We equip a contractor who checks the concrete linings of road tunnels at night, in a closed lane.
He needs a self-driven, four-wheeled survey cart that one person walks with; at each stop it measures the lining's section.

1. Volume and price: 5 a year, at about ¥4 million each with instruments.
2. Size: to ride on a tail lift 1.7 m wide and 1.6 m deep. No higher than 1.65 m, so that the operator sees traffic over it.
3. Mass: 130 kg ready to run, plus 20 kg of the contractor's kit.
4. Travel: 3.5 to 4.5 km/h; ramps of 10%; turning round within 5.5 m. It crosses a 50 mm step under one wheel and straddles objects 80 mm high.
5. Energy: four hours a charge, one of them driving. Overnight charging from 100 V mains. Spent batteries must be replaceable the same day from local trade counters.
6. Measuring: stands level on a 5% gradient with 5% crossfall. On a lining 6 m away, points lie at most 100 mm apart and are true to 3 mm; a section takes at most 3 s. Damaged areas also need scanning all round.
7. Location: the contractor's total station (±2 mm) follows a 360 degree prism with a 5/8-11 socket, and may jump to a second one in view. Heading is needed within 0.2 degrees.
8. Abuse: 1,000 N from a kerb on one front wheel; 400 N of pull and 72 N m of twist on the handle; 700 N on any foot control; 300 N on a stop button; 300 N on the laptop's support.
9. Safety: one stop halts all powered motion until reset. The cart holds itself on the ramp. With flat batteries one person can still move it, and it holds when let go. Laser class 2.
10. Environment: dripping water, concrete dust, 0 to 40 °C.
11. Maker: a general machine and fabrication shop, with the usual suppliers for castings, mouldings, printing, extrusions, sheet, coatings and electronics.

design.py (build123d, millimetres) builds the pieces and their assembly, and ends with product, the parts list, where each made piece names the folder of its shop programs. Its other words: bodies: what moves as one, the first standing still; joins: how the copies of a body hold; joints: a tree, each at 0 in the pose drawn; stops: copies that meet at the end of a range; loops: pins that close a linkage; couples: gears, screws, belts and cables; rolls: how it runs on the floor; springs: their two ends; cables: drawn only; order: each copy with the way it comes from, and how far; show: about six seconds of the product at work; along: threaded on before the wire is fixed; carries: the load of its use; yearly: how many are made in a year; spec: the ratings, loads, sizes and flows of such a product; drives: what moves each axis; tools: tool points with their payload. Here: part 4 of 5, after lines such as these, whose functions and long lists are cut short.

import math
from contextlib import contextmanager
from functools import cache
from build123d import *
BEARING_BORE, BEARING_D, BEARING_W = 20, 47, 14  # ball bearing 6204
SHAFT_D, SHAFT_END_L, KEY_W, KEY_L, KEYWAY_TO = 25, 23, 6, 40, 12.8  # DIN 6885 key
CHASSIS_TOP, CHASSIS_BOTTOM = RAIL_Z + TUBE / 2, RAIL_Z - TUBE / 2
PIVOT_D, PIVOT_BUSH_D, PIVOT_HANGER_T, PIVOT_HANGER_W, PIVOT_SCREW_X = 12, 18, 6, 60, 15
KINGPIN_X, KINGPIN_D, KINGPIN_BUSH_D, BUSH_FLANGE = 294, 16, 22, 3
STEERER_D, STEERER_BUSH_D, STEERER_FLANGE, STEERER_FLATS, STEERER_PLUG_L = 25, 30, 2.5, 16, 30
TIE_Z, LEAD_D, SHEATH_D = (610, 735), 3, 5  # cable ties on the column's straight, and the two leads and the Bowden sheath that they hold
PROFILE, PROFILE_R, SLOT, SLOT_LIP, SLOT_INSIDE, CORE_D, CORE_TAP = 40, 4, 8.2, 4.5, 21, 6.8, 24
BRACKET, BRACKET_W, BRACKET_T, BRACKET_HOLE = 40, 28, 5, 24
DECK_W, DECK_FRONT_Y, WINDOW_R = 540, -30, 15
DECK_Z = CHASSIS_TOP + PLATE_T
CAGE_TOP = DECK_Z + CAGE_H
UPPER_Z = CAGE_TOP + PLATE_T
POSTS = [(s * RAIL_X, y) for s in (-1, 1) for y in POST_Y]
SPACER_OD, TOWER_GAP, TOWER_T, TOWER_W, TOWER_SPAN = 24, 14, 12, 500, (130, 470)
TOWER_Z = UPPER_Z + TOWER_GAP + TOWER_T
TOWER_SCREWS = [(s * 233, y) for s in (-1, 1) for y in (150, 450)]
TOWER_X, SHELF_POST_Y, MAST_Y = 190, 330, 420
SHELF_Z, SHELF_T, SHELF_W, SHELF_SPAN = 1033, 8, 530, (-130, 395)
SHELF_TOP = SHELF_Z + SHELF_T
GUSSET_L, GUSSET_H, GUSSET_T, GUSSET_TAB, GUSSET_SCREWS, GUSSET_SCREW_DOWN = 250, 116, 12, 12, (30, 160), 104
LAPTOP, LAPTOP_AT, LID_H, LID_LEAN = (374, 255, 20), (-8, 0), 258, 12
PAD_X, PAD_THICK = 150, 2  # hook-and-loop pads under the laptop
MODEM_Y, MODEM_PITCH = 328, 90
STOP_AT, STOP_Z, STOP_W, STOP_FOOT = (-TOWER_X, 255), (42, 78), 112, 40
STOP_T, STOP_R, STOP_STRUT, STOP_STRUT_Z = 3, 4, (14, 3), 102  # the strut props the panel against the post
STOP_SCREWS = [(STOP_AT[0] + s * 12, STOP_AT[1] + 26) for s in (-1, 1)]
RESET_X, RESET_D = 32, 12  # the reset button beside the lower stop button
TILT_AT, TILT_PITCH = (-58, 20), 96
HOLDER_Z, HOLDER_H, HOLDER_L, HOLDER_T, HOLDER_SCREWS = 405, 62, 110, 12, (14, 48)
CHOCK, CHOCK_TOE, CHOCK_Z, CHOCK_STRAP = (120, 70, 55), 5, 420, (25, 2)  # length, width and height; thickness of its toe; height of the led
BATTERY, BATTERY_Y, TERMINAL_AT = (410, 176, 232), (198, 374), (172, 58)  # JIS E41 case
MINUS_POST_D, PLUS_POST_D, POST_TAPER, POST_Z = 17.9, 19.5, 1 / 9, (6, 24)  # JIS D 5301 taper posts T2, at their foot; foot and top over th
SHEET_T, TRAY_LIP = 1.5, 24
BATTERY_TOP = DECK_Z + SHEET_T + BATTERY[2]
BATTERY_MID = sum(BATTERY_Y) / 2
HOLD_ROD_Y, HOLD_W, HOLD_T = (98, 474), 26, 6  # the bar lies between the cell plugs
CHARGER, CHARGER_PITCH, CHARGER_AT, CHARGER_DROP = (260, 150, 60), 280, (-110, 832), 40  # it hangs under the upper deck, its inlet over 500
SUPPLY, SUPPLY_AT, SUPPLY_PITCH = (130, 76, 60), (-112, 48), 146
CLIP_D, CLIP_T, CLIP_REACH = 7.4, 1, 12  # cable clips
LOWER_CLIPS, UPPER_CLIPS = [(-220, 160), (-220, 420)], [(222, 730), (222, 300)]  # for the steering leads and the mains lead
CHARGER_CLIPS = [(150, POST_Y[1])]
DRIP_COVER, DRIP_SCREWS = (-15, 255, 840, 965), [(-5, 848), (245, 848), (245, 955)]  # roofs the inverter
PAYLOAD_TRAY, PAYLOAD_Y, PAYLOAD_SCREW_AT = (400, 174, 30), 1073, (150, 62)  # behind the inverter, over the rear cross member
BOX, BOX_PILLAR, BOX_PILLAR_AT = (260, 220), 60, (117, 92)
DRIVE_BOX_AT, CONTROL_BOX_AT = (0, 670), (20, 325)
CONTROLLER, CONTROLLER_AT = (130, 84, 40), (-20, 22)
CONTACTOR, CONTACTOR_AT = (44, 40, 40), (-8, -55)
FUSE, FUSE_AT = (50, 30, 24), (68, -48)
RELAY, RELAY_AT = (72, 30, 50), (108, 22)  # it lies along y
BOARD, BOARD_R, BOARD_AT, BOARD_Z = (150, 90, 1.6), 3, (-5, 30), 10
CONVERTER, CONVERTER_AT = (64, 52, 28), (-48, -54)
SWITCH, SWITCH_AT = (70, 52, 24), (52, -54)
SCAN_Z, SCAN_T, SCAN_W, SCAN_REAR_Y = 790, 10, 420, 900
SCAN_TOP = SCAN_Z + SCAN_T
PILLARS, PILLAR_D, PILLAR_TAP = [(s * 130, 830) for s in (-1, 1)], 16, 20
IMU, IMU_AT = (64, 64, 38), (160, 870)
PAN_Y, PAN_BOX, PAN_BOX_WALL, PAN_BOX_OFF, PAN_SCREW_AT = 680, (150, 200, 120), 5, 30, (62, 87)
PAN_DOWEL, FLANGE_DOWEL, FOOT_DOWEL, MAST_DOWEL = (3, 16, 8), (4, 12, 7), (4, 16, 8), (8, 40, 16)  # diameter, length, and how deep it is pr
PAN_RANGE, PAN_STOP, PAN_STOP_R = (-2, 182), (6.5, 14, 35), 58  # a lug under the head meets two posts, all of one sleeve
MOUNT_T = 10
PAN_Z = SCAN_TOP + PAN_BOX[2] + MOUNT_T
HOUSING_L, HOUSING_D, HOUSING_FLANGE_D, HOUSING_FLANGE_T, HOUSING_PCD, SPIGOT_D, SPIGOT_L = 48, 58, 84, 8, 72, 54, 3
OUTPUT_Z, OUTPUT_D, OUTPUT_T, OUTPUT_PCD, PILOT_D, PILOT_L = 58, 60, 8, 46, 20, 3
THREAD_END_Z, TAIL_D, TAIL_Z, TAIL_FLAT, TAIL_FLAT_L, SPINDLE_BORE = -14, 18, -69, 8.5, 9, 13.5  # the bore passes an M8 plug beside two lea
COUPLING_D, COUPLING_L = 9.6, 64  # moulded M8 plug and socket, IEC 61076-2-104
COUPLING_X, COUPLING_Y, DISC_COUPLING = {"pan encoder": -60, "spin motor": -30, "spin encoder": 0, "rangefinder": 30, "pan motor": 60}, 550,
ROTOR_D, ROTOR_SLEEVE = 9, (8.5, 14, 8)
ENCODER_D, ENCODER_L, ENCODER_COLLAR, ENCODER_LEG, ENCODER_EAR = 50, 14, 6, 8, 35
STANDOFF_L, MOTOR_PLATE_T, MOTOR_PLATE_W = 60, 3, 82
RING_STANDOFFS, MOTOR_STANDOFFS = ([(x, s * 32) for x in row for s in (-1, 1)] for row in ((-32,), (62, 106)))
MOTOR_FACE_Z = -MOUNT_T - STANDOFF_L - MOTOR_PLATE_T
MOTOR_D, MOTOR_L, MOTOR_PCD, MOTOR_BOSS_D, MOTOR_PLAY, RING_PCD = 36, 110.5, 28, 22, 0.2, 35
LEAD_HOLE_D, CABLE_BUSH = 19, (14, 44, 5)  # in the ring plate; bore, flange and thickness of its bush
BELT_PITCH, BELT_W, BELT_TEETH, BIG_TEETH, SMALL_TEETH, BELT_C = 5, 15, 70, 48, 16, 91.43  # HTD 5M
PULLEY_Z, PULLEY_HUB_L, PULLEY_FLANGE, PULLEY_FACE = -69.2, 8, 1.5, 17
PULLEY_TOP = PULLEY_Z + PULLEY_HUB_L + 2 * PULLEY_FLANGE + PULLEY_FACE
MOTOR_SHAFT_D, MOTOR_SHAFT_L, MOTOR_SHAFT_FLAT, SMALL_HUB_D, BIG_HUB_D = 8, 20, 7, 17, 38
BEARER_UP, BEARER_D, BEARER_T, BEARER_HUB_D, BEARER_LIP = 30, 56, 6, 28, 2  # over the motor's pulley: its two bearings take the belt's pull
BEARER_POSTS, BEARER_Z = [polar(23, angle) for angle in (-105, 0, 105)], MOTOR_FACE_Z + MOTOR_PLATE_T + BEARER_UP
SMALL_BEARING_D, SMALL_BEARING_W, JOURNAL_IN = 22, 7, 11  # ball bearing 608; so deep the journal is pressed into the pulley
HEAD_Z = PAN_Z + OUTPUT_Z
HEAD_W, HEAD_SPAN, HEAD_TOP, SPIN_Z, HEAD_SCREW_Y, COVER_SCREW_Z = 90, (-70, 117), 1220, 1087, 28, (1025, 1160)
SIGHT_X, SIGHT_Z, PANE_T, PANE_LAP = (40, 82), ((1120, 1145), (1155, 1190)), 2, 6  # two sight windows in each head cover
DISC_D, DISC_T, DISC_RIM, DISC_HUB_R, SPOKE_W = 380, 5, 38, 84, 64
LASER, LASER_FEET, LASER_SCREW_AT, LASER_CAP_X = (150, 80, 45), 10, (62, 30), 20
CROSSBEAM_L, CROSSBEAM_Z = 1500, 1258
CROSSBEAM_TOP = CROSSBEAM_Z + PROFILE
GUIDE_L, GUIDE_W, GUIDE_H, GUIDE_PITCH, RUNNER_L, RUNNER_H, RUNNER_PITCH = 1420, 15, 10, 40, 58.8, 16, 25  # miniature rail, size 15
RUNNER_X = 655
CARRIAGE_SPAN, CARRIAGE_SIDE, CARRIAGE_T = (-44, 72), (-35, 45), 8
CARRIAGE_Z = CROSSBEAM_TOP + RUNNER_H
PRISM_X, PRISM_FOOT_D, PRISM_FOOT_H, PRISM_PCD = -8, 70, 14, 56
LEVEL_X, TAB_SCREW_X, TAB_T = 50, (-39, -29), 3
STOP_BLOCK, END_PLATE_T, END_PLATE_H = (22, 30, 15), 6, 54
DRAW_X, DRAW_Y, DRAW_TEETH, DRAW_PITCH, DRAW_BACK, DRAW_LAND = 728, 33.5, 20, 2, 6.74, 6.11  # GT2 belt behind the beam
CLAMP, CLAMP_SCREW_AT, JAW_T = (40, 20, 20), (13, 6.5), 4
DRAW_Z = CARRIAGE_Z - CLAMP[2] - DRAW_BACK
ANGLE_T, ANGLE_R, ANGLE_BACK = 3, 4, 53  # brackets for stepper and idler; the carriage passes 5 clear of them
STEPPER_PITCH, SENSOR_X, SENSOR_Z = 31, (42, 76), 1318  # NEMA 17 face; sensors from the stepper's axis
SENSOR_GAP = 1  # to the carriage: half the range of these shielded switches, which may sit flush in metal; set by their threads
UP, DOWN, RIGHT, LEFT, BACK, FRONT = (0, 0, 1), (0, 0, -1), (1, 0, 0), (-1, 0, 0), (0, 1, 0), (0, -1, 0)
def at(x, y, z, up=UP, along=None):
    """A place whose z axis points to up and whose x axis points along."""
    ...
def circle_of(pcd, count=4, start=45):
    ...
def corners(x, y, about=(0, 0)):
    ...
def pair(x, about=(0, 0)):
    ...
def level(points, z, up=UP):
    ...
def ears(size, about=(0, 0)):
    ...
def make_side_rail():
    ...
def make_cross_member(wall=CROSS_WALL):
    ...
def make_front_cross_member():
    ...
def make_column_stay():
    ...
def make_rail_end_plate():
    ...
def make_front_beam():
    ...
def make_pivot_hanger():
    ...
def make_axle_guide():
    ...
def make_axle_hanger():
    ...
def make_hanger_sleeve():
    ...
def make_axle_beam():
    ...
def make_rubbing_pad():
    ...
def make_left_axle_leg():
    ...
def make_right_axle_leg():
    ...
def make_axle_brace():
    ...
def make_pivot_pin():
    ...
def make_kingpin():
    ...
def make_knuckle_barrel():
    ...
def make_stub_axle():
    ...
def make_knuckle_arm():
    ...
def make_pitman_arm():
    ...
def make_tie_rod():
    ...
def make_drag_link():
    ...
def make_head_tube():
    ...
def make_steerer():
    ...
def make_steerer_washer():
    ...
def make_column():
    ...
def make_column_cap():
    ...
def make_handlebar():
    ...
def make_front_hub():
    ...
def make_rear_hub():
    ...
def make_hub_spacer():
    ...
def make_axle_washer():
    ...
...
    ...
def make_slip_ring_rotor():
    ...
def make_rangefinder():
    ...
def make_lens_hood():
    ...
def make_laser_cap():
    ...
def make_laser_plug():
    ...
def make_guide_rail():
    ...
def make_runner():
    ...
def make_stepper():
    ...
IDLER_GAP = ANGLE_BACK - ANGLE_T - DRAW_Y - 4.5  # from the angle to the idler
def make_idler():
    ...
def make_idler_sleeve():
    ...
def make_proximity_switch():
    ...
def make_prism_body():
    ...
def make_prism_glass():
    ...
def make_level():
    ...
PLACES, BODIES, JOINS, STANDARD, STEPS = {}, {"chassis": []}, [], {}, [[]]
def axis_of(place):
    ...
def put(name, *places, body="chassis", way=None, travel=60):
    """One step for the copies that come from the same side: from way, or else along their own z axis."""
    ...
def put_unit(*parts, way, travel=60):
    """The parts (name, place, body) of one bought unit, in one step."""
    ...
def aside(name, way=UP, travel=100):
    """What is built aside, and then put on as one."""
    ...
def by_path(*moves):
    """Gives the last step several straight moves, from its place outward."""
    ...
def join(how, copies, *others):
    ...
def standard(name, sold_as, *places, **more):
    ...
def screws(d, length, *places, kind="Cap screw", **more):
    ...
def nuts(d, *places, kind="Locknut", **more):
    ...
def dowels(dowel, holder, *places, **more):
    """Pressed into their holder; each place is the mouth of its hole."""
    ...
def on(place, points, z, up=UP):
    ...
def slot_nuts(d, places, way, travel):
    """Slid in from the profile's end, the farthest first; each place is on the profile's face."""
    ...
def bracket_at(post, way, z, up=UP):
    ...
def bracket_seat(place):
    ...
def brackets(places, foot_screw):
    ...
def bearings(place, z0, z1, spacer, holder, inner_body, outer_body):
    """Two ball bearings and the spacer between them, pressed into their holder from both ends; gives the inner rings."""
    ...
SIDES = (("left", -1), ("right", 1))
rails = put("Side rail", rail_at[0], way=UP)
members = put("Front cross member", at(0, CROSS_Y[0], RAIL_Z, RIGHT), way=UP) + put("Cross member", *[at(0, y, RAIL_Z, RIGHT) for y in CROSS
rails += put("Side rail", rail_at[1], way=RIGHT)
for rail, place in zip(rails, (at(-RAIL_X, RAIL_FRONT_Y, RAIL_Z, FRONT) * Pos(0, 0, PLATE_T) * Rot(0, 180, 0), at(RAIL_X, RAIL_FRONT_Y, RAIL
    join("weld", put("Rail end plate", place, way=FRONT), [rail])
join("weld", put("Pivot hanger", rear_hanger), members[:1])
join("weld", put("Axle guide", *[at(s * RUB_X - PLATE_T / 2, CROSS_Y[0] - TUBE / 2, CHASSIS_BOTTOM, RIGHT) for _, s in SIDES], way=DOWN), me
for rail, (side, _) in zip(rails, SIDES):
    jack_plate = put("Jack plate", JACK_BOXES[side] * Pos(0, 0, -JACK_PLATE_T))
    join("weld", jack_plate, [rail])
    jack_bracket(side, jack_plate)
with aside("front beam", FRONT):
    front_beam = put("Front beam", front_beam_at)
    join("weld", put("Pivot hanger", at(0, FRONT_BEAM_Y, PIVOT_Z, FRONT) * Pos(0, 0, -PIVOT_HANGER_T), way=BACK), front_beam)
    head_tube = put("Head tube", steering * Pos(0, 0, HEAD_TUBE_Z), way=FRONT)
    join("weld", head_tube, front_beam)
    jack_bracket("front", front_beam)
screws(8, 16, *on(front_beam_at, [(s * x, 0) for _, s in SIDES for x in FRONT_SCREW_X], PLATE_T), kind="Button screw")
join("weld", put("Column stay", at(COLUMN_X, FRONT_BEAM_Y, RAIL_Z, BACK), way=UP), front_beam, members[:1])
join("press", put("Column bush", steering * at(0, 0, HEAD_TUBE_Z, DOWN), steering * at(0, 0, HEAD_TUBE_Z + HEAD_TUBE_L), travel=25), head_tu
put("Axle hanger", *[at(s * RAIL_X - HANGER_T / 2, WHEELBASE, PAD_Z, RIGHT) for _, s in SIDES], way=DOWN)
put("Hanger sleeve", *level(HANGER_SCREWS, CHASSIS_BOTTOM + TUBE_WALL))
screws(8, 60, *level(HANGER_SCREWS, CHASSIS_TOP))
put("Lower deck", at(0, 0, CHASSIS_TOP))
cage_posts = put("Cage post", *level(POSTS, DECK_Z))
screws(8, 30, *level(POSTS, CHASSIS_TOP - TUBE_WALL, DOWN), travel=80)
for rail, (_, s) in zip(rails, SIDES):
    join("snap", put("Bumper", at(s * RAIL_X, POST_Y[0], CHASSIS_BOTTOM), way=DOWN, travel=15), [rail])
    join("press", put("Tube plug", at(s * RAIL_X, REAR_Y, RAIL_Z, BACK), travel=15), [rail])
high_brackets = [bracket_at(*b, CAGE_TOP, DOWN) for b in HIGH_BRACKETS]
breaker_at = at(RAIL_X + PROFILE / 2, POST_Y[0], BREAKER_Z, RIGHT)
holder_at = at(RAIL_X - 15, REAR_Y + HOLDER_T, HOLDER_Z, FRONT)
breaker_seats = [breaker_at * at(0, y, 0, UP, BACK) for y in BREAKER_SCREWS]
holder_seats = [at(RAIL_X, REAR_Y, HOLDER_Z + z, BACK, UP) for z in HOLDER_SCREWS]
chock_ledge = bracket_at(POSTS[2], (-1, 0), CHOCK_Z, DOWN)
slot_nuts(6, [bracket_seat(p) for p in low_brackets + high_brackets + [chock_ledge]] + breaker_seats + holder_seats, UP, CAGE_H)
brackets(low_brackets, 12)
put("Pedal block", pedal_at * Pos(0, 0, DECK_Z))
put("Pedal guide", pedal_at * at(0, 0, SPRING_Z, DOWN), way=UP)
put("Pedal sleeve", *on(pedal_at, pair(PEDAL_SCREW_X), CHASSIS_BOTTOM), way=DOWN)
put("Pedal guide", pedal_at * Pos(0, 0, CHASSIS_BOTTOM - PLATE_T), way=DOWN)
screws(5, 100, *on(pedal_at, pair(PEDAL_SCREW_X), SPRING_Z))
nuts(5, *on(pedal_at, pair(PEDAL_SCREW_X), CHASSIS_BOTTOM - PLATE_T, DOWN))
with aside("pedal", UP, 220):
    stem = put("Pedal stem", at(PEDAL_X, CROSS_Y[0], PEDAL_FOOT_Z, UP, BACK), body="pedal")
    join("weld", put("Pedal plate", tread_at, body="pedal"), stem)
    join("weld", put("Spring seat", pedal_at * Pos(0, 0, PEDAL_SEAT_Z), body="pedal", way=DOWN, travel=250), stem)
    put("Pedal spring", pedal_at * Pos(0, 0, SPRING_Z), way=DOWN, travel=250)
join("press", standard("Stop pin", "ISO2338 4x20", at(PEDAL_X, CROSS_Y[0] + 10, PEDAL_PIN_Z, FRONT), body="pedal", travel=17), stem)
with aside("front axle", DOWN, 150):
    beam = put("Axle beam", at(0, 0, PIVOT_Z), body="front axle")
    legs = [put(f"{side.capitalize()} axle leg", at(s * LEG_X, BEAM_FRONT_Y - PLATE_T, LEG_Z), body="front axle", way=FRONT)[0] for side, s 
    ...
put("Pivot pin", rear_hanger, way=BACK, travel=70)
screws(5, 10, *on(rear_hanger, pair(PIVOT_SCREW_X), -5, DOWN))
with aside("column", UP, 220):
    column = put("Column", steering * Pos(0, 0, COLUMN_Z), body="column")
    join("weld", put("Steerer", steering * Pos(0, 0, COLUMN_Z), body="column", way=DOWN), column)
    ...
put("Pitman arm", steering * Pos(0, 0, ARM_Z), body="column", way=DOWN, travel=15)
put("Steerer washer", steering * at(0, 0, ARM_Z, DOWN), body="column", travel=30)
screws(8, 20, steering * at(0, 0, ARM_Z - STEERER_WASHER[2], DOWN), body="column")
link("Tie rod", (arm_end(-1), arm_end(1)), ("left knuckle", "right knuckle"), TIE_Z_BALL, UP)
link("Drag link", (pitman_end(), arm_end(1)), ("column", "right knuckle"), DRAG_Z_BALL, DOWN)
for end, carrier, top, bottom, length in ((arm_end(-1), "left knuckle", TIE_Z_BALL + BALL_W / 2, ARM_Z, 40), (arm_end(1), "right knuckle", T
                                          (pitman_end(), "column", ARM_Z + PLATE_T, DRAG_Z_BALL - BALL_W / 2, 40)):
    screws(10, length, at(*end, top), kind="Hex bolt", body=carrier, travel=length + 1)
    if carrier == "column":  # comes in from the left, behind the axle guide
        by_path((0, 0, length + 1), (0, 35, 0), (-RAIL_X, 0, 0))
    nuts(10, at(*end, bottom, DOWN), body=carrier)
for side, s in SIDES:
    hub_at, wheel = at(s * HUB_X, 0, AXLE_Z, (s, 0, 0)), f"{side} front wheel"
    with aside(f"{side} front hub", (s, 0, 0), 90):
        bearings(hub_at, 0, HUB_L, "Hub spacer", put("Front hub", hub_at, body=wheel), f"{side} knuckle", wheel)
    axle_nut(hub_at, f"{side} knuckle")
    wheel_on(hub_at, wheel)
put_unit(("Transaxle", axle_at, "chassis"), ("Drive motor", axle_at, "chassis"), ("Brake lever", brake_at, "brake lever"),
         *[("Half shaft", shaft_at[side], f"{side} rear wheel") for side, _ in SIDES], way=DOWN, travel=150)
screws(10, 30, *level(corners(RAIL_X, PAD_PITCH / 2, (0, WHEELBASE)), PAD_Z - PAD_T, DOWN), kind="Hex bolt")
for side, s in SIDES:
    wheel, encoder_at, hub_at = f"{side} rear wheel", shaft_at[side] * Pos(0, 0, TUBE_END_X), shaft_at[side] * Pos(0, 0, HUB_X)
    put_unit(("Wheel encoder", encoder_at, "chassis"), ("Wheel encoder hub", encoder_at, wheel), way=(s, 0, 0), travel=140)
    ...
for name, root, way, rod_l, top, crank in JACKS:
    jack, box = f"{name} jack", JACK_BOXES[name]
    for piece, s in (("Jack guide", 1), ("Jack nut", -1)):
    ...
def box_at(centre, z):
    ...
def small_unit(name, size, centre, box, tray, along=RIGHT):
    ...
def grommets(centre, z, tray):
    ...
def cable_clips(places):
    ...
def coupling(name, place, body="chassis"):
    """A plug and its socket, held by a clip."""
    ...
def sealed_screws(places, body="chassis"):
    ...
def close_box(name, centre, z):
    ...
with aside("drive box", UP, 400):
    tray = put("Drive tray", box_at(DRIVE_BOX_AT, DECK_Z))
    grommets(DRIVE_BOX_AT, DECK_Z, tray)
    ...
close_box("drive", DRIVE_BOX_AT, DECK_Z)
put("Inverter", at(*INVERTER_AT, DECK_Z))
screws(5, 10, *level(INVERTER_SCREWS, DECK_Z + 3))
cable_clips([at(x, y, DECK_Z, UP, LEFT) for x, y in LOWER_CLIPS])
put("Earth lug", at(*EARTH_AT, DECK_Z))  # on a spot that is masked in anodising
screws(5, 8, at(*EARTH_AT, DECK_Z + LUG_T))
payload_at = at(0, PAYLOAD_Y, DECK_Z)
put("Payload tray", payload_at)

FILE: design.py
screws(5, 10, *on(payload_at, corners(*PAYLOAD_SCREW_AT), SHEET_T), kind="Button screw")
put("Battery tray", at(0, BATTERY_MID, DECK_Z))
hold_rods = [(0, y) for y in HOLD_ROD_Y]
screws(8, 260, *level(hold_rods, CHASSIS_TOP + 260), kind="Threaded rod", travel=30)
put("Spacer", *level(hold_rods, DECK_Z + SHEET_T), travel=260)
nuts(8, *level(hold_rods, DECK_Z + SHEET_T + TOWER_GAP), kind="Nut", travel=260)
put("Breaker", breaker_at)
screws(6, 16, *[p * Pos(0, 0, 5) for p in breaker_seats], travel=60)
put("Pole holder", holder_at, way=BACK)
screws(6, 22, *[p * Pos(0, 0, HOLDER_T) for p in holder_seats])
put("Thumb screw", holder_at * at(HOLDER_L, HOLDER_H - 14, HOLDER_T / 2, RIGHT), travel=20)

# ---- Upper deck
supply_at, charger_at = at(*SUPPLY_AT, CAGE_TOP, DOWN), at(*CHARGER_AT, CAGE_TOP - CHARGER_DROP, DOWN)
with aside("upper deck"):
    put("Upper deck", at(0, 0, CAGE_TOP))
    cable_clips(level(UPPER_CLIPS + CHARGER_CLIPS, CAGE_TOP, DOWN))
    put("Laptop supply", supply_at)
    screws(5, 10, *on(supply_at, pair(SUPPLY_PITCH / 2), 3))
    put("Scanner pillar", *level(PILLARS, UPPER_Z))
    screws(8, 25, *level(PILLARS, CAGE_TOP, DOWN))
    put("Charger standoff", *level(pair(CHARGER_PITCH / 2, CHARGER_AT), CAGE_TOP, DOWN), travel=15)
    put("Charger", charger_at)
    screws(5, 12, *on(charger_at, pair(CHARGER_PITCH / 2), 3))
screws(8, 25, *level(POSTS, UPPER_Z), kind="Button screw")
brackets(high_brackets, 12)
tilt_at = at(*TILT_AT, UPPER_Z)
put_unit(("Tilt sensor", tilt_at, "chassis"), ("Zero button", tilt_at * at(0, -20, 52, FRONT), "chassis"), way=UP)
screws(5, 10, *level(pair(TILT_PITCH / 2, TILT_AT), UPPER_Z + 4))
put("Drip cover", at(0, 0, UPPER_Z))
screws(4, 8, *level(DRIP_SCREWS, UPPER_Z + SHEET_T))
couplings = {name: at(x, COUPLING_Y, UPPER_Z) for name, x in COUPLING_X.items()}  # the scanner unplugs here
for name, place in couplings.items():
    coupling(name, place)

# ---- Tower, with the control box and the stop buttons
put("Spacer", *level(TOWER_SCREWS, UPPER_Z))
with aside("tower"):
    put("Tower plate", at(0, 0, TOWER_Z - TOWER_T))
    shelf_posts = put("Shelf post", *level(TOWER_POSTS[:2], TOWER_Z))
    for mast in TOWER_POSTS[2:]:
        dowels(MAST_DOWEL, put("Mast", at(*mast, TOWER_Z)), at(*mast, CROSSBEAM_Z))
    screws(8, 30, *level(TOWER_POSTS, TOWER_Z - TOWER_T, DOWN))
screws(8, 45, *level(TOWER_SCREWS, TOWER_Z))
nuts(8, *level(TOWER_SCREWS, CAGE_TOP, DOWN))
join("tie", put("Post strap", at(*TOWER_POSTS[0], 870), travel=180), shelf_posts[:1])
control_box = at(*CONTROL_BOX_AT, TOWER_Z)
board_at = control_box * Pos(*BOARD_AT, BOARD_Z)
with aside("control box"):
    tray = put("Control tray", box_at(CONTROL_BOX_AT, TOWER_Z))
    join("press", standard("Board standoff", f"STANDOFF M3x{BOARD_Z}", *on(control_box, BOARD_POSTS, 0), way=DOWN, travel=15), tray)
    grommets(CONTROL_BOX_AT, TOWER_Z, tray)
    put("Axis board", board_at)
    screws(3, 6, *on(control_box, BOARD_POSTS, BOARD_Z + BOARD[2]))
    small_unit("Converter", CONVERTER, CONVERTER_AT, control_box, tray)
    small_unit("Network switch", SWITCH, SWITCH_AT, control_box, tray)
close_box("control", CONTROL_BOX_AT, TOWER_Z)
strut_seat = at(STOP_AT[0], SHELF_POST_Y - PROFILE / 2, TOWER_Z + STOP_STRUT_Z, FRONT, UP)
slot_nuts(6, [strut_seat], UP, SHELF_Z - TOWER_Z)
with aside("stop panel"):
    panel = put("Stop panel", at(*STOP_AT, TOWER_Z, UP, BACK))
    join("press", put("Bar cap", *[at(STOP_AT[0] + s * STOP_W / 2, STOP_AT[1] + STOP_T / 2, TOWER_Z + z, (s, 0, 0)) for _, s in SIDES for z in STOP_Z], travel=15), panel)
    reset_at = at(STOP_AT[0] + RESET_X, STOP_AT[1], TOWER_Z + STOP_Z[0], FRONT)
    put("Reset button", reset_at, travel=30)
    put("Reset nut", reset_at * at(0, 0, -STOP_T, DOWN), travel=25)
screws(5, 12, *level(STOP_SCREWS, TOWER_Z + STOP_T))
put("Stop strut", strut_seat, way=LEFT)
screws(6, 65, strut_seat * Pos(0, 0, STOP_STRUT_L + STOP_T))
stop_buttons = [at(*STOP_AT, TOWER_Z + z, FRONT) for z in STOP_Z]
for place in stop_buttons:
    put_unit(("Stop button", place, "chassis"), ("Stop button head", place, "chassis"), way=FRONT, travel=40)
put("Stop button ring", *[p * at(0, 0, -STOP_T, DOWN) for p in stop_buttons], travel=32)

# ---- Scanner
scan_brackets = [bracket_at(*b, SCAN_TOP) for b in SCAN_BRACKETS]
beam_brackets = [bracket_at(post, (s, 0), CROSSBEAM_Z, DOWN) for post, (_, s) in zip(TOWER_POSTS[2:], SIDES)]
gusset_seats = [at(x, GUSSET_ROOT_Y, SHELF_Z - GUSSET_SCREW_DOWN, FRONT, UP) for x, _ in TOWER_POSTS[:2]]
slot_nuts(6, [bracket_seat(p) for p in scan_brackets + beam_brackets] + gusset_seats, UP, CROSSBEAM_Z - TOWER_Z)
with aside("scanner plate"):
    scanner_plate = put("Scanner plate", at(0, 0, SCAN_Z))
    dowels(PAN_DOWEL, scanner_plate, *level(PAN_DOWEL_PLACES, SCAN_TOP))
    join("glue", put("Pan seal", at(0, 0, SCAN_TOP)), scanner_plate)
screws(8, 25, *level(PILLARS, SCAN_TOP))
brackets(scan_brackets, 16)
imu_at = at(*IMU_AT, SCAN_TOP)
put("Inertial sensor", imu_at)
screws(4, 12, *on(imu_at, ears(IMU), 3))
put("Pan housing", at(0, PAN_Y + PAN_BOX_OFF, SCAN_TOP))


def pulley_screws(place, d, length, flat, shaft_d, body):
    """One on the shaft's flat, which lies so far from the axis, and one square to it."""
    screws(d, length, *[place * at(0, 0, PULLEY_HUB_L / 2, way) * Pos(0, 0, tip + length) for way, tip in zip(PULLEY_SCREWS, (flat, shaft_d / 2))], kind="Set screw", body=body)


def cartridge(place, fixed, turning, motor):
    """Bearings, spindle, encoder, belt and gear motor of one scanner axis, on its plate."""
    up, down = axis_of(place), axis_of(place * Rot(180, 0, 0))
    under, motor_at = place * at(0, 0, -MOUNT_T, DOWN), place * Pos(BELT_C, 0, MOTOR_FACE_Z)
    big_at, small_at, bearer_at = place * Pos(0, 0, PULLEY_Z), place * Pos(BELT_C, 0, PULLEY_Z), place * Pos(BELT_C, 0, BEARER_Z)
    with aside(f"{turning} cartridge", up, 80):
        bearings(place, -SPIGOT_L, HOUSING_L, "Cartridge spacer", put("Cartridge housing", place, body=fixed), turning, fixed)
    screws(5, 16, *on(place, circle_of(HOUSING_PCD), HOUSING_FLANGE_T), body=fixed)
    spindle = put("Scanner spindle", place, body=turning, travel=120)
    dowels(FLANGE_DOWEL, spindle, place * Pos(OUTPUT_PCD / 2, 0, OUTPUT_Z), body=turning)
    standard("Spindle nut", "ISO4035 M20x1", place * at(0, 0, -SPIGOT_L, DOWN), body=turning)
    put_unit(("Angle encoder", under, fixed), ("Angle encoder hub", under, turning), way=down)
    screws(3, 4, under * collar_screw(TAIL_D), kind="Set screw", body=turning)
    screws(3, 8, *on(under, [(0, s * ENCODER_EAR) for s in (-1, 1)], 2), body=fixed)
    put("Spindle pulley", big_at, body=turning, way=down, travel=35)
    pulley_screws(big_at, 5, 10, TAIL_FLAT, TAIL_D, turning)
    put("Motor standoff", *on(place, RING_STANDOFFS + MOTOR_STANDOFFS, -MOUNT_T, DOWN), body=fixed, travel=15)
    with aside(f"{turning} motor", down, 60):
        put("Motor plate", place * Pos(0, 0, MOTOR_FACE_Z), body=fixed)
        put_unit(("Gear motor", motor_at, fixed), ("Gear motor shaft", motor_at, motor), way=down, travel=30)
        screws(3, 8, *on(motor_at, circle_of(MOTOR_PCD), MOTOR_PLATE_T), body=fixed)
        with aside(f"{motor} pulley", up, 25):
            pulley = put("Motor pulley", small_at, body=motor)
            join("press", put("Pulley journal", place * Pos(BELT_C, 0, PULLEY_TOP), body=motor, travel=15), pulley)
        pulley_screws(small_at, 4, 5, MOTOR_SHAFT_FLAT - MOTOR_SHAFT_D / 2, MOTOR_SHAFT_D, motor)
        belt = put("Scanner belt", big_at * Pos(0, 0, PULLEY_HUB_L + PULLEY_FLANGE + PULLEY_FACE / 2), body=fixed)  # it slides onto the spindle's pulley, which has no flanges
        STEPS[-1][-1] = {"put": belt, "in_place": "wound"}
        with aside(f"{motor} bearer", up, 40):
            bearer = put("Pulley bearer", bearer_at, body=fixed)
            for seat in (bearer_at * Pos(0, 0, SMALL_BEARING_W), bearer_at):
                join("press", put_unit(("Small bearing inner ring", seat, motor), ("Small bearing outer ring", seat, fixed), way=down, travel=20)[1:], bearer)
            put("Bearer standoff", *on(bearer_at, BEARER_POSTS, 0, DOWN), body=fixed, travel=15)
        screws(5, 10, *on(motor_at, BEARER_POSTS, 0, DOWN), body=fixed)
    nuts(5, *on(place, MOTOR_STANDOFFS, MOTOR_FACE_Z, DOWN), kind="Washer", body=fixed)
    screws(5, 12, *on(place, MOTOR_STANDOFFS, MOTOR_FACE_Z - WASHER[5][2], DOWN), body=fixed)
    put("Ring plate", place * Pos(0, 0, MOTOR_FACE_Z), body=fixed, way=down, travel=20)
    screws(5, 12, *on(place, RING_STANDOFFS, MOTOR_FACE_Z, DOWN), body=fixed)
    return spindle


pan_at, spin_at = at(0, PAN_Y, PAN_Z, UP, BACK), at(HEAD_SPAN[1], PAN_Y, SPIN_Z, RIGHT, UP)
with aside("pan drive", UP, 200):
    dowels(PAN_DOWEL, put("Pan plate", pan_at * Pos(0, 0, -MOUNT_T)), *level(PAN_DOWEL_PLACES, PAN_Z - MOUNT_T, DOWN))
    cartridge(pan_at, "chassis", "head", "pan motor")
    bush_at = pan_at * at(0, 0, MOTOR_FACE_Z, DOWN)
    put("Cable bush", bush_at)
    screws(3, 8, *on(bush_at, circle_of(RING_PCD, 3, 60), CABLE_BUSH[2]))
screws(6, 140, *level(PAN_SCREWS, PAN_Z))
put("Pan stop", *on(pan_at, PAN_POSTS, 0))
screws(6, 45, *on(pan_at, PAN_POSTS, PAN_STOP[2]))
head_at = at(0, PAN_Y, HEAD_Z)
with aside("head base"):
    dowels(FOOT_DOWEL, put("Head base", head_at, body="head"), *on(head_at, FOOT_DOWELS, MOUNT_T), body="head")
    put("Pan stop", head_at * at(*PAN_LUG, 0, DOWN), body="head")
    screws(6, 45, head_at * at(*PAN_LUG, -PAN_STOP[2], DOWN), body="head")
screws(5, 16, *on(head_at, circle_of(OUTPUT_PCD), MOUNT_T), body="head")
ring_at, disc_at = spin_at * at(0, 0, MOTOR_FACE_Z, DOWN), spin_at * Pos(0, 0, OUTPUT_Z)
with aside("spin drive"):
    put("Head upright", spin_at * Pos(0, 0, -MOUNT_T), body="head")
    spindle = cartridge(spin_at, "head", "disc", "spin motor")
    with aside("slip ring", LEFT, 20):  # a soft sleeve carries the rotor round, lets it find its own centre, and pulls out of the spindle with it
        rotor = put_unit(("Slip ring", ring_at, "head"), ("Slip ring rotor", ring_at, "disc"), way=LEFT)[1:]
        join("press", put("Rotor sleeve", spin_at * Pos(0, 0, TAIL_Z), body="disc", travel=15), rotor, spindle)
    screws(3, 5, *on(ring_at, circle_of(RING_PCD, 3, 60), 2.5), body="head")  # their tips stay inside the ring plate, clear of the pulley
screws(5, 20, *on(head_at, [(COVER_SCREW_X[1], s * HEAD_SCREW_Y) for s in (-1, 1)], 0, DOWN), body="head")
put("Head back", at(HEAD_SPAN[0] - MOUNT_T, PAN_Y, SPIN_Z, RIGHT, UP), body="head", way=LEFT)
screws(5, 20, *[head_at * at(HEAD_SPAN[0] - MOUNT_T, s * HEAD_SCREW_Y, MOUNT_T / 2, LEFT) for s in (-1, 1)], body="head")
for name, way, along in (("front", FRONT, RIGHT), ("rear", BACK, LEFT)):
    cover_at = at(HEAD_MID, PAN_Y + way[1] * HEAD_W / 2, SPIN_Z, way, along)
    with aside(f"{name} head cover", way):
        join("glue", put("Head cover", cover_at, body="head"), put("Sight pane", cover_at * Pos(0, 0, -PANE_T), body="head", way=[-v for v in way], travel=10))
screws(4, 10, *[at(x, PAN_Y + s * (HEAD_W / 2 + SHEET_T), z, (0, s, 0)) for x in COVER_SCREW_X for z in COVER_SCREW_Z for s in (-1, 1)], body="head")
put("Head roof", at(HEAD_MID, PAN_Y, HEAD_TOP + SHEET_T, DOWN), body="head", way=UP, travel=20)
sealed_screws(on(at(HEAD_MID, PAN_Y, HEAD_TOP), ROOF_SCREWS, SHEET_T), "head")
put("Scan disc", disc_at, body="disc")
screws(5, 12, *on(disc_at, circle_of(OUTPUT_PCD), DISC_T), body="disc")
laser_at, laser_mid = disc_at * Pos(0, 0, DISC_T), LASER_FEET + LASER[2] / 2
couplings["disc"] = laser_at * at(*DISC_COUPLING, 0, UP, BACK)
coupling("disc", couplings["disc"], "disc")
put_unit(("Rangefinder", laser_at, "disc"), ("Lens hood", laser_at * at(LASER[0] / 2, 0, laser_mid, RIGHT), "disc"), ("Laser plug", laser_at * at(-LASER[0] / 2, 0, laser_mid, LEFT), "disc"),
         ("Laser cap", laser_at * Pos(LASER_CAP_X, 0, LASER_FEET + LASER[2]), "disc"), way=RIGHT)
screws(4, 60, *on(laser_at, corners(*LASER_SCREW_AT), LASER_FEET + LASER[2]), body="disc")

# ---- Crossbeam with the prism slide
guide_at, carriage_at = at(0, MAST_Y, CROSSBEAM_TOP), at(RUNNER_X, MAST_Y, CARRIAGE_Z)
guide_screws = [(k * 5 * GUIDE_PITCH, 0) for k in range(-3, 4)]
stop_blocks = pair(GUIDE_L / 2 + STOP_BLOCK[0] / 2)
angle_screws = [(x - DRAW_X, MAST_Y) for x in STEPPER_ANGLE_SCREWS] + [(x + DRAW_X, MAST_Y) for x in IDLER_ANGLE_SCREWS]
stepper_at, idler_at = (at(s * DRAW_X, MAST_Y + ANGLE_BACK, DRAW_Z, FRONT) for _, s in SIDES)
with aside("crossbeam"):
    put("Crossbeam", at(-CROSSBEAM_L / 2, MAST_Y, CROSSBEAM_Z + PROFILE / 2, RIGHT), way=UP)
    slot_nuts(3, on(guide_at, guide_screws, 0), RIGHT, CROSSBEAM_L)
    for (_, s), place in zip(SIDES, on(guide_at, stop_blocks, 0)):
        slot_nuts(6, [place], (s, 0, 0), 50)
    slot_nuts(6, level(angle_screws, CROSSBEAM_Z, DOWN) + [p * at(BRACKET_HOLE, 0, 0, DOWN) * Rot(180, 0, 0) for p in beam_brackets], RIGHT, CROSSBEAM_L)
    put_unit(("Guide rail", guide_at, "chassis"), ("Runner", guide_at * Pos(RUNNER_X, 0, 0), "carriage"), way=UP)
    screws(3, 16, *on(guide_at, guide_screws, GUIDE_H - 4.5))
    put("Stop block", *on(guide_at, stop_blocks, 0))
    screws(6, 16, *on(guide_at, stop_blocks, 5))
    beam_ends = [at(s * CROSSBEAM_L / 2, MAST_Y, CROSSBEAM_Z + PROFILE / 2, (s, 0, 0), (0, s, 0)) for _, s in SIDES]
    put("Beam end plate", *beam_ends)
    screws(8, 25, *[p * Pos(0, 0, END_PLATE_T) for p in beam_ends], kind="Button screw")
    with aside("stepper", BACK, 80):
        put("Stepper angle", at(-DRAW_X, MAST_Y, ANGLE_Z, UP, BACK))
        put_unit(("Stepper", stepper_at, "chassis"), ("Stepper shaft", stepper_at, "stepper"), way=BACK, travel=30)
        screws(3, 6, *on(stepper_at, corners(STEPPER_PITCH / 2, STEPPER_PITCH / 2), ANGLE_T))
        put("Stepper pulley", stepper_at * Pos(0, 0, ANGLE_BACK - DRAW_Y - 11.5), body="stepper", travel=25)
        screws(3, 5, stepper_at * at(-7, 0, ANGLE_BACK - DRAW_Y - 8, LEFT), kind="Set screw", body="stepper")
        sensors = [at(x - DRAW_X, MAST_Y + CARRIAGE_SIDE[1] + SENSOR_GAP, SENSOR_Z, BACK) for x in SENSOR_X]
        put("Proximity switch", *sensors, travel=15)
        standard("Sensor nut", "ISO4035 M8x1", *[p * Pos(0, 0, ANGLE_BACK - CARRIAGE_SIDE[1] - SENSOR_GAP) for p in sensors], travel=40)
    with aside("idler", BACK, 80):
        put("Idler angle", at(DRAW_X, MAST_Y, ANGLE_Z, UP, BACK))
        wheel_at = idler_at * Pos(0, 0, ANGLE_T + IDLER_GAP)
        put_unit(("Idler sleeve", wheel_at, "chassis"), ("Idler", wheel_at, "idler"), way=FRONT, travel=20)
        screws(5, 35, wheel_at * Pos(0, 0, 9.5))
        nuts(5, idler_at * Rot(180, 0, 0))
    screws(6, 14, *level(angle_screws, ANGLE_Z, DOWN))
    draw_belt = put("Draw belt", at(-DRAW_X, MAST_Y + DRAW_Y, DRAW_Z, FRONT))
    STEPS[-1][-1] = {"put": draw_belt, "in_place": "wound"}
    put("Carriage plate", carriage_at, body="carriage")
    screws(3, 8, *on(carriage_at, corners(RUNNER_PITCH / 2, RUNNER_PITCH / 2), CARRIAGE_T - 3.5), body="carriage")
    put("Belt block", carriage_at * Pos(0, DRAW_Y, -CLAMP[2]), body="carriage", way=BACK, travel=30)
    put("Belt jaw", carriage_at * Pos(0, DRAW_Y, -CLAMP[2] - (DRAW_BACK - DRAW_LAND) - JAW_T), body="carriage", way=BACK, travel=30)
    screws(3, 30, *on(carriage_at, corners(*CLAMP_SCREW_AT, (0, DRAW_Y)), CARRIAGE_T - 3.5), body="carriage")
    tab_at = carriage_at * at(0, CARRIAGE_SIDE[0], CARRIAGE_T / 2, FRONT)
    put("Carriage tab", tab_at, body="carriage")
    screws(3, 8, *on(tab_at, [(x, 0) for x in TAB_SCREW_X], TAB_T), body="carriage")
    put("Level", carriage_at * Pos(LEVEL_X, 0, CARRIAGE_T), body="carriage", travel=15)
    put("Prism foot", carriage_at * Pos(PRISM_X, 0, CARRIAGE_T), body="carriage")
    screws(4, 20, *on(carriage_at, PRISM_SCREWS, CARRIAGE_T + PRISM_FOOT_H), body="carriage")
    prism_at = carriage_at * Pos(PRISM_X, 0, CARRIAGE_T + PRISM_FOOT_H)
    put_unit(("Prism", prism_at, "carriage"), ("Prism glass", prism_at, "carriage"), way=UP, travel=25)
brackets(beam_brackets, 16)

# ---- Shelf, radio and laptop
put("Shelf gusset", *[at(x + GUSSET_T / 2, GUSSET_ROOT_Y, SHELF_Z, RIGHT, FRONT) * Pos(0, 0, -GUSSET_T) for x, _ in TOWER_POSTS[:2]], way=FRONT)
screws(6, 22, *[p * Pos(0, 0, GUSSET_TAB) for p in gusset_seats])
shelf = put("Shelf", at(0, 0, SHELF_Z))
screws(8, 25, *level(TOWER_POSTS[:2], SHELF_TOP), kind="Button screw")
screws(6, 20, *level(SHELF_SCREWS, SHELF_TOP), kind="Button screw")
modem_at = at(SHELF_W / 2, MODEM_Y, SHELF_Z + SHELF_T / 2, RIGHT)
aerial_at = modem_at * Pos(22, 0, 24)
put_unit(("Radio modem", modem_at, "chassis"), ("Aerial base", aerial_at, "chassis"), ("Aerial", aerial_at, "chassis"), way=RIGHT)
screws(4, 12, *on(modem_at, pair(MODEM_PITCH / 2), 3))
pads = put("Laptop pad", *level(pair(PAD_X, LAPTOP_AT), SHELF_TOP))
laptop_at = at(*LAPTOP_AT, SHELF_TOP + PAD_THICK)
lid_at = laptop_at * Pos(0, LAPTOP[1] / 2 - 14, LAPTOP[2] + 3 + 9 * math.sin(math.radians(LID_LEAN))) * Rot(90 - LID_LEAN, 0, 0)
laptop = put_unit(("Laptop", laptop_at, "chassis"), ("Laptop lid", lid_at, "chassis"), ("Laptop screen", lid_at, "chassis"), way=UP)
join("glue", pads, shelf, laptop[:1])  # each half of a pad is glued; the halves hook together, so the laptop pulls off

# ---- Wheel chocks: one inverted on the other, on a ledge at the left rear post
put("Corner bracket", chock_ledge, way=LEFT)
screws(6, 16, bracket_seat(chock_ledge) * Pos(0, 0, BRACKET_T))
chocks = []
for place in (at(CHOCK_STRAP[1], 0, 0, RIGHT, DOWN), at(CHOCK_STRAP[1] + CHOCK[2] + CHOCK_TOE, 0, -CHOCK[0], LEFT, UP)):  # the strap passes between them and the post
    chocks += put("Wheel chock", chock_ledge * place, way=LEFT)
join("tie", put("Chock strap", at(*POSTS[2], CHOCK_Z + (CHOCK[0] - CHOCK_STRAP[0]) / 2, UP, LEFT)), chocks, cage_posts[2:3])
STEPS[-1][-1] = {"put": STEPS[-1][-1]["put"], "in_place": "tied"}

# ---- Batteries: last in and first out, through the cage's open left side. All twelve cell plugs lie open, and vent through the cage's sides and the deck's window
OVER_THE_LIP = (0, 0, TRAY_LIP + 2), (-DECK_W, 0, 0)


def post_of(battery, side):
    return side * TERMINAL_AT[0], BATTERY_Y[battery] + (2 * battery - 1) * TERMINAL_AT[1]


batteries = []
for y, along in zip(BATTERY_Y, (RIGHT, LEFT)):
    batteries.append(put("Battery", at(0, y, DECK_Z + SHEET_T, UP, along)))
    by_path(*OVER_THE_LIP)
put("Hold-down", at(0, BATTERY_MID, BATTERY_TOP))
by_path(*OVER_THE_LIP)
nuts(8, *level(hold_rods, BATTERY_TOP + HOLD_T))
for name, k, s in (("Terminal clamp", 0, -1), ("Plus terminal clamp", 1, -1), ("Terminal fuse", 0, 1), ("Terminal clamp", 1, 1)):
    join("clamp", put(name, at(*post_of(k, s), BATTERY_TOP), travel=20), batteries[k])


# ======================================================================== the cart
def copies(name, piece):
    return [place * piece for place in PLACES[name]]


if __name__ == "__main__":
    assembly = Compound(children=[
        *copies("Side rail", make_side_rail()),  # Side rail
        *copies("Front cross member", make_front_cross_member()),  # Front cross member
        *copies("Cross member", make_cross_member()),  # Cross member
        *copies("Rail end plate", make_rail_end_plate()),  # Rail end plate
        *copies("Pivot hanger", make_pivot_hanger()),  # Pivot hanger
        *copies("Axle guide", make_axle_guide()),  # Axle guide
        *copies("Jack bracket", make_jack_bracket()),  # Jack bracket
        *copies("Jack cap", make_jack_cap()),  # Jack cap
        *copies("Jack plate", make_jack_plate()),  # Jack plate
        *copies("Axle hanger", make_axle_hanger()),  # Axle hanger
        *copies("Hanger sleeve", make_hanger_sleeve()),  # Hanger sleeve
        *copies("Lower deck", make_lower_deck()),  # Lower deck
        *copies("Cage post", make_cage_post()),  # Cage post
        *copies("Bumper", make_bumper()),  # Bumper
        *copies("Tube plug", make_tube_plug()),  # Tube plug
        *copies("Corner bracket", make_corner_bracket()),  # Corner bracket
        *copies("Pedal guide", make_pedal_guide()),  # Pedal guide
        *copies("Pedal sleeve", make_pedal_sleeve()),  # Pedal sleeve
        *copies("Pedal stem", make_pedal_stem()),  # Pedal stem
        *copies("Pedal plate", make_pedal_plate()),  # Pedal plate
        *copies("Spring seat", make_spring_seat()),  # Spring seat
        *copies("Pedal spring", make_pedal_spring()),  # Pedal spring
        *copies("Pedal block", make_pedal_block()),  # Pedal block
        *copies("Axle beam", make_axle_beam()),  # Axle beam
        *copies("Left axle leg", make_left_axle_leg()),  # Left axle leg
        *copies("Right axle leg", make_right_axle_leg()),  # Right axle leg
        *copies("Axle brace", make_axle_brace()),  # Axle brace
        *copies("Pivot bush", make_flanged_bush(PIVOT_D, PIVOT_BUSH_D, 12, 24, BUSH_FLANGE)),  # Pivot bush
        *copies("Knuckle barrel", make_knuckle_barrel()),  # Knuckle barrel
        *copies("Stub axle", make_stub_axle()),  # Stub axle
        *copies("Knuckle arm", make_knuckle_arm()),  # Knuckle arm
        *copies("Kingpin bush", make_flanged_bush(KINGPIN_D, KINGPIN_BUSH_D, 16, 28, BUSH_FLANGE)),  # Kingpin bush
        *copies("Grease nipple", make_grease_nipple()),  # Grease nipple
        *copies("Kingpin", make_kingpin()),  # Kingpin
        *copies("Lock post", make_lock_post()),  # Lock post
        *copies("Rubbing pad", make_rubbing_pad()),  # Rubbing pad
        *copies("Front beam", make_front_beam()),  # Front beam
        *copies("Head tube", make_head_tube()),  # Head tube
        *copies("Column stay", make_column_stay()),  # Column stay
        *copies("Column bush", make_flanged_bush(STEERER_D, STEERER_BUSH_D, 20, 35, STEERER_FLANGE)),  # Column bush
        *copies("Pivot pin", make_pivot_pin()),  # Pivot pin
        *copies("Column", make_column()),  # Column
        *copies("Steerer", make_steerer()),  # Steerer
        *copies("Handlebar", make_handlebar()),  # Handlebar
        *copies("Throttle", make_throttle()),  # Throttle
        *copies("Throttle lever", make_throttle_lever()),  # Throttle lever
        *copies("Release bracket", make_release_bracket()),  # Release bracket
        *copies("Release lever", make_release_lever()),  # Release lever
        *copies("Grip", make_grip()),  # Grip
        *copies("Column cap", make_column_cap()),  # Column cap
        *copies("Direction switch", make_toggle_switch()),  # Direction switch
        *copies("Cable tie", make_cable_tie()),  # Cable tie
        *copies("Long cable tie", make_cable_tie(SHEATH_D)),  # Long cable tie
        *copies("Pitman arm", make_pitman_arm()),  # Pitman arm
        *copies("Steerer washer", make_steerer_washer()),  # Steerer washer
        *copies("Tie rod", make_tie_rod()),  # Tie rod
        *copies("Jam nut", make_nut(10, THIN_NUT_H[10])),  # Jam nut
        *copies("Rod end", make_rod_end()),  # Rod end
        *copies("Rod end ball", make_rod_end_ball()),  # Rod end ball
        *copies("Jam nut left", make_nut(10, THIN_NUT_H[10])),  # Jam nut left
        *copies("Rod end left", make_rod_end()),  # Rod end left
        *copies("Rod end ball left", make_rod_end_ball()),  # Rod end ball left
        *copies("Drag link", make_drag_link()),  # Drag link
        *copies("Front hub", make_front_hub()),  # Front hub
        *copies("Bearing inner ring", make_ring(BEARING_BORE, 28.6, BEARING_W)),  # Bearing inner ring
        *copies("Bearing outer ring", make_ring(29.2, BEARING_D, BEARING_W)),  # Bearing outer ring
        *copies("Hub spacer", make_hub_spacer()),  # Hub spacer
        *copies("Axle washer", make_axle_washer()),  # Axle washer
        *copies("Tyre", make_tyre()),  # Tyre
        *copies("Rim", make_rim()),  # Rim
        *copies("Transaxle", make_transaxle()),  # Transaxle
        *copies("Drive motor", make_drive_motor()),  # Drive motor
        *copies("Brake lever", make_brake_lever()),  # Brake lever
        *copies("Half shaft", make_half_shaft()),  # Half shaft
        *copies("Wheel encoder", make_encoder(SHAFT_D)),  # Wheel encoder
        *copies("Wheel encoder hub", make_encoder_hub(SHAFT_D)),  # Wheel encoder hub
        *copies("Key", make_key()),  # Key
        *copies("Rear hub", make_rear_hub()),  # Rear hub
        *copies("Jack guide", make_jack_guide()),  # Jack guide
        *copies("Jack nut", make_jack_nut()),  # Jack nut
        *copies("Jack foot", make_jack_foot()),  # Jack foot
        *copies("Handwheel", make_handwheel()),  # Handwheel
        *copies("Crank handle", make_crank_handle()),  # Crank handle
        *copies("Drive tray", make_drive_tray()),  # Drive tray
        *copies("Grommet", make_grommet()),  # Grommet
        *copies("Motor controller", make_unit(CONTROLLER, fins=9)),  # Motor controller
        *copies("Contactor", make_unit(CONTACTOR)),  # Contactor
        *copies("Fuse block", make_unit(FUSE)),  # Fuse block
        *copies("Stop relay", make_unit(RELAY)),  # Stop relay
        *copies("Box pillar", make_standoff(BOX_PILLAR)),  # Box pillar
        *copies("Box lid", make_box_lid()),  # Box lid
        *copies("Lid gasket", make_lid_gasket()),  # Lid gasket
        *copies("Inverter", make_inverter()),  # Inverter
        *copies("Cable clip", make_cable_clip(CLIP_D)),  # Cable clip
        *copies("Earth lug", make_earth_lug()),  # Earth lug
        *copies("Payload tray", make_payload_tray()),  # Payload tray
        *copies("Battery tray", make_battery_tray()),  # Battery tray
        *copies("Spacer", make_spacer()),  # Spacer
        *copies("Breaker", make_breaker()),  # Breaker
        *copies("Pole holder", make_pole_holder()),  # Pole holder
        *copies("Thumb screw", make_thumb_screw()),  # Thumb screw
        *copies("Upper deck", make_upper_deck()),  # Upper deck
        *copies("Laptop supply", make_unit(SUPPLY, 5, fins=7)),  # Laptop supply
        *copies("Scanner pillar", make_scanner_pillar()),  # Scanner pillar
        *copies("Tilt sensor", make_tilt_sensor()),  # Tilt sensor
        *copies("Zero button", make_zero_button()),  # Zero button
        *copies("Drip cover", make_drip_cover()),  # Drip cover
        *copies("Lead coupling", make_lead_coupling()),  # Lead coupling
        *copies("Coupling clip", make_cable_clip(COUPLING_D)),  # Coupling clip
        *copies("Tower plate", make_tower_plate()),  # Tower plate
        *copies("Shelf post", make_shelf_post()),  # Shelf post
        *copies("Mast", make_mast()),  # Mast
        *copies("Post strap", make_post_strap()),  # Post strap
        *copies("Control tray", make_control_tray()),  # Control tray
        *copies("Axis board", make_axis_board()),  # Axis board
        *copies("Converter", make_unit(CONVERTER, fins=5)),  # Converter
        *copies("Network switch", make_unit(SWITCH)),  # Network switch
        *copies("Stop panel", make_stop_panel()),  # Stop panel
        *copies("Bar cap", make_bar_cap()),  # Bar cap
        *copies("Reset button", make_reset_button()),  # Reset button
        *copies("Reset nut", make_reset_nut()),  # Reset nut
        *copies("Stop strut", make_stop_strut()),  # Stop strut
        *copies("Stop button", make_stop_button()),  # Stop button
        *copies("Stop button head", make_stop_head()),  # Stop button head
        *copies("Stop button ring", make_ring(16, 20, 4)),  # Stop button ring
        *copies("Scanner plate", make_scanner_plate()),  # Scanner plate
        *copies("Pan seal", make_pan_seal()),  # Pan seal
        *copies("Inertial sensor", make_unit(IMU)),  # Inertial sensor
        *copies("Pan housing", make_pan_housing()),  # Pan housing
        *copies("Pan plate", make_pan_plate()),  # Pan plate
        *copies("Pan stop", make_pan_stop()),  # Pan stop
        *copies("Cartridge housing", make_cartridge_housing()),  # Cartridge housing
        *copies("Cartridge spacer", make_cartridge_spacer()),  # Cartridge spacer
        *copies("Scanner spindle", make_scanner_spindle()),  # Scanner spindle
        *copies("Angle encoder", make_encoder(TAIL_D)),  # Angle encoder
        *copies("Angle encoder hub", make_encoder_hub(TAIL_D)),  # Angle encoder hub
        *copies("Spindle pulley", make_pulley(BIG_TEETH, BELT_PITCH, TAIL_D, BIG_HUB_D, 0, 5)),  # Spindle pulley
        *copies("Motor standoff", make_standoff(STANDOFF_L)),  # Motor standoff
        *copies("Motor plate", make_motor_plate()),  # Motor plate
        *copies("Ring plate", make_ring_plate()),  # Ring plate
        *copies("Gear motor", make_gear_motor()),  # Gear motor
        *copies("Gear motor shaft", make_motor_shaft(MOTOR_SHAFT_D, MOTOR_SHAFT_L, MOTOR_SHAFT_FLAT)),  # Gear motor shaft
        *copies("Motor pulley", make_pulley(SMALL_TEETH, BELT_PITCH, MOTOR_SHAFT_D, SMALL_HUB_D, 28, 4)),  # Motor pulley
        *copies("Pulley journal", make_pulley_journal()),  # Pulley journal
        *copies("Pulley bearer", make_pulley_bearer()),  # Pulley bearer
        *copies("Small bearing inner ring", make_ring(MOTOR_SHAFT_D, 12.5, SMALL_BEARING_W)),  # Small bearing inner ring
        *copies("Small bearing outer ring", make_ring(13.1, SMALL_BEARING_D, SMALL_BEARING_W)),  # Small bearing outer ring
        *copies("Bearer standoff", make_standoff(BEARER_UP)),  # Bearer standoff
        *copies("Scanner belt", make_scanner_belt()),  # Scanner belt
        *copies("Cable bush", make_cable_bush()),  # Cable bush
        *copies("Head base", make_head_base()),  # Head base
        *copies("Head upright", make_head_upright()),  # Head upright
        *copies("Slip ring", make_slip_ring()),  # Slip ring
        *copies("Slip ring rotor", make_slip_ring_rotor()),  # Slip ring rotor
        *copies("Rotor sleeve", make_ring(*ROTOR_SLEEVE)),  # Rotor sleeve
        *copies("Head back", make_head_back()),  # Head back
        *copies("Head cover", make_head_cover()),  # Head cover
        *copies("Head roof", make_head_roof()),  # Head roof
        *copies("Sight pane", make_sight_pane()),  # Sight pane
        *copies("Scan disc", make_scan_disc()),  # Scan disc
        *copies("Rangefinder", make_rangefinder()),  # Rangefinder
        *copies("Lens hood", make_lens_hood()),  # Lens hood
        *copies("Laser plug", make_laser_plug()),  # Laser plug
        *copies("Laser cap", make_laser_cap()),  # Laser cap
        *copies("Crossbeam", make_crossbeam()),  # Crossbeam
        *copies("Guide rail", make_guide_rail()),  # Guide rail
        *copies("Runner", make_runner()),  # Runner
        *copies("Stop block", make_stop_block()),  # Stop block
        *copies("Beam end plate", make_beam_end_plate()),  # Beam end plate
        *copies("Stepper angle", make_stepper_angle()),  # Stepper angle
        *copies("Stepper", make_stepper()),  # Stepper
        *copies("Stepper shaft", make_motor_shaft(5, 24, 4.5)),  # Stepper shaft
        *copies("Stepper pulley", make_pulley(DRAW_TEETH, DRAW_PITCH, 5, 16, 16, 3, (LEFT,), hub_l=7, face=7, flange=1)),  # Stepper pulley
        *copies("Proximity switch", make_proximity_switch()),  # Proximity switch
        *copies("Idler angle", make_idler_angle()),  # Idler angle
        *copies("Idler sleeve", make_idler_sleeve()),  # Idler sleeve
        *copies("Idler", make_idler()),  # Idler
        *copies("Draw belt", make_draw_belt()),  # Draw belt
        *copies("Carriage plate", make_carriage_plate()),  # Carriage plate
        *copies("Belt block", make_belt_block()),  # Belt block
        *copies("Belt jaw", make_belt_jaw()),  # Belt jaw
        *copies("Carriage tab", make_carriage_tab()),  # Carriage tab
        *copies("Level", make_level()),  # Level
        *copies("Prism foot", make_prism_foot()),  # Prism foot
        *copies("Prism", make_prism_body()),  # Prism
        *copies("Prism glass", make_prism_glass()),  # Prism glass
        *copies("Shelf gusset", make_shelf_gusset()),  # Shelf gusset
        *copies("Shelf", make_shelf()),  # Shelf
        *copies("Radio modem", make_modem()),  # Radio modem
        *copies("Aerial base", make_aerial_base()),  # Aerial base
        *copies("Aerial", make_aerial()),  # Aerial
        *copies("Laptop pad", make_laptop_pad()),  # Laptop pad
        *copies("Laptop", make_laptop()),  # Laptop
        *copies("Laptop lid", make_laptop_lid()),  # Laptop lid
        *copies("Laptop screen", make_laptop_screen()),  # Laptop screen
        *copies("Wheel chock", make_wheel_chock()),  # Wheel chock
        *copies("Chock strap", make_chock_strap()),  # Chock strap
        *copies("Battery", make_battery()),  # Battery
        *copies("Hold-down", make_hold_down()),  # Hold-down
        *copies("Charger", make_charger()),  # Charger
        *copies("Charger standoff", make_standoff(CHARGER_DROP)),  # Charger standoff
        *copies("Terminal clamp", make_terminal_clamp(MINUS_POST_D)),  # Terminal clamp
        *copies("Plus terminal clamp", make_terminal_clamp(PLUS_POST_D)),  # Plus terminal clamp
        *copies("Terminal fuse", make_terminal_fuse()),  # Terminal fuse
        *copies("Board standoff", make_ring(3, 4.2, BOARD_Z)),  # Board standoff
        *copies("Button screw M5x10", make_button_screw(5, 10)),  # Button screw M5x10
        *copies("Button screw M6x20", make_button_screw(6, 20)),  # Button screw M6x20
        *copies("Button screw M8x16", make_button_screw(8, 16)),  # Button screw M8x16
        *copies("Button screw M8x25", make_button_screw(8, 25)),  # Button screw M8x25
        *copies("Cap screw M3x5", make_cap_screw(3, 5)),  # Cap screw M3x5
        *copies("Cap screw M3x6", make_cap_screw(3, 6)),  # Cap screw M3x6
        *copies("Cap screw M3x8", make_cap_screw(3, 8)),  # Cap screw M3x8
        *copies("Cap screw M3x16", make_cap_screw(3, 16)),  # Cap screw M3x16
        *copies("Cap screw M3x30", make_cap_screw(3, 30)),  # Cap screw M3x30
        *copies("Cap screw M4x8", make_cap_screw(4, 8)),  # Cap screw M4x8
        *copies("Cap screw M4x10", make_cap_screw(4, 10)),  # Cap screw M4x10
        *copies("Cap screw M4x12", make_cap_screw(4, 12)),  # Cap screw M4x12
        *copies("Cap screw M4x20", make_cap_screw(4, 20)),  # Cap screw M4x20
        *copies("Cap screw M4x60", make_cap_screw(4, 60)),  # Cap screw M4x60
        *copies("Cap screw M5x8", make_cap_screw(5, 8)),  # Cap screw M5x8
        *copies("Cap screw M5x10", make_cap_screw(5, 10)),  # Cap screw M5x10
        *copies("Cap screw M5x12", make_cap_screw(5, 12)),  # Cap screw M5x12
        *copies("Cap screw M5x16", make_cap_screw(5, 16)),  # Cap screw M5x16
        *copies("Cap screw M5x20", make_cap_screw(5, 20)),  # Cap screw M5x20
        *copies("Cap screw M5x35", make_cap_screw(5, 35)),  # Cap screw M5x35
        *copies("Cap screw M5x100", make_cap_screw(5, 100)),  # Cap screw M5x100
        *copies("Cap screw M6x12", make_cap_screw(6, 12)),  # Cap screw M6x12
        *copies("Cap screw M6x14", make_cap_screw(6, 14)),  # Cap screw M6x14
        *copies("Cap screw M6x16", make_cap_screw(6, 16)),  # Cap screw M6x16
        *copies("Cap screw M6x22", make_cap_screw(6, 22)),  # Cap screw M6x22
        *copies("Cap screw M6x45", make_cap_screw(6, 45)),  # Cap screw M6x45
        *copies("Cap screw M6x65", make_cap_screw(6, 65)),  # Cap screw M6x65
        *copies("Cap screw M6x140", make_cap_screw(6, 140)),  # Cap screw M6x140
        *copies("Cap screw M8x20", make_cap_screw(8, 20)),  # Cap screw M8x20
        *copies("Cap screw M8x25", make_cap_screw(8, 25)),  # Cap screw M8x25

        *copies("Cap screw M8x30", make_cap_screw(8, 30)),  # Cap screw M8x30
        *copies("Cap screw M8x45", make_cap_screw(8, 45)),  # Cap screw M8x45
        *copies("Cap screw M8x60", make_cap_screw(8, 60)),  # Cap screw M8x60
        *copies("Clinch nut", make_clinch_nut()),  # Clinch nut
        *copies("Dowel 3x16", make_dowel(3, 16)),  # Dowel 3x16
        *copies("Dowel 4x12", make_dowel(4, 12)),  # Dowel 4x12
        *copies("Dowel 4x16", make_dowel(4, 16)),  # Dowel 4x16
        *copies("Dowel 8x40", make_dowel(8, 40)),  # Dowel 8x40
        *copies("Hex bolt M8x16", make_hex_bolt(8, 16)),  # Hex bolt M8x16
        *copies("Hex bolt M10x30", make_hex_bolt(10, 30)),  # Hex bolt M10x30
        *copies("Hex bolt M10x40", make_hex_bolt(10, 40)),  # Hex bolt M10x40
        *copies("Hex bolt M10x55", make_hex_bolt(10, 55)),  # Hex bolt M10x55
        *copies("Locknut M5", make_nut(5, LOCKNUT_H[5], locking=True)),  # Locknut M5
        *copies("Locknut M8", make_nut(8, LOCKNUT_H[8], locking=True)),  # Locknut M8
        *copies("Locknut M10", make_nut(10, LOCKNUT_H[10], locking=True)),  # Locknut M10
        *copies("Locknut M12", make_nut(12, LOCKNUT_H[12], locking=True)),  # Locknut M12
        *copies("Nut M8", make_nut(8, NUT_H[8])),  # Nut M8
        *copies("Sealing washer", make_ring(*WASHER[5])),  # Sealing washer
        *copies("Sensor nut", make_nut(8, THIN_NUT_H[8])),  # Sensor nut
        *copies("Set screw M3x4", make_set_screw(3, 4)),  # Set screw M3x4
        *copies("Set screw M3x5", make_set_screw(3, 5)),  # Set screw M3x5
        *copies("Set screw M4x5", make_set_screw(4, 5)),  # Set screw M4x5
        *copies("Set screw M5x10", make_set_screw(5, 10)),  # Set screw M5x10
        *copies("Set screw M6x8", make_set_screw(6, 8)),  # Set screw M6x8
        *copies("Set screw M6x10", make_set_screw(6, 10)),  # Set screw M6x10
        *copies("Slot nut M3", make_slot_nut(3)),  # Slot nut M3
        *copies("Slot nut M6", make_slot_nut(6)),  # Slot nut M6
        *copies("Spindle nut", make_nut(20, THIN_NUT_H[20])),  # Spindle nut
        *copies("Stop pin", make_dowel(4, 20)),  # Stop pin
        *copies("Switch nut", make_nut(6, THIN_NUT_H[6])),  # Switch nut
        *copies("Thin nut M16", make_nut(16, THIN_NUT_H[16])),  # Thin nut M16
        *copies("Threaded rod M8x260", make_rod(8, 260)),  # Threaded rod M8x260
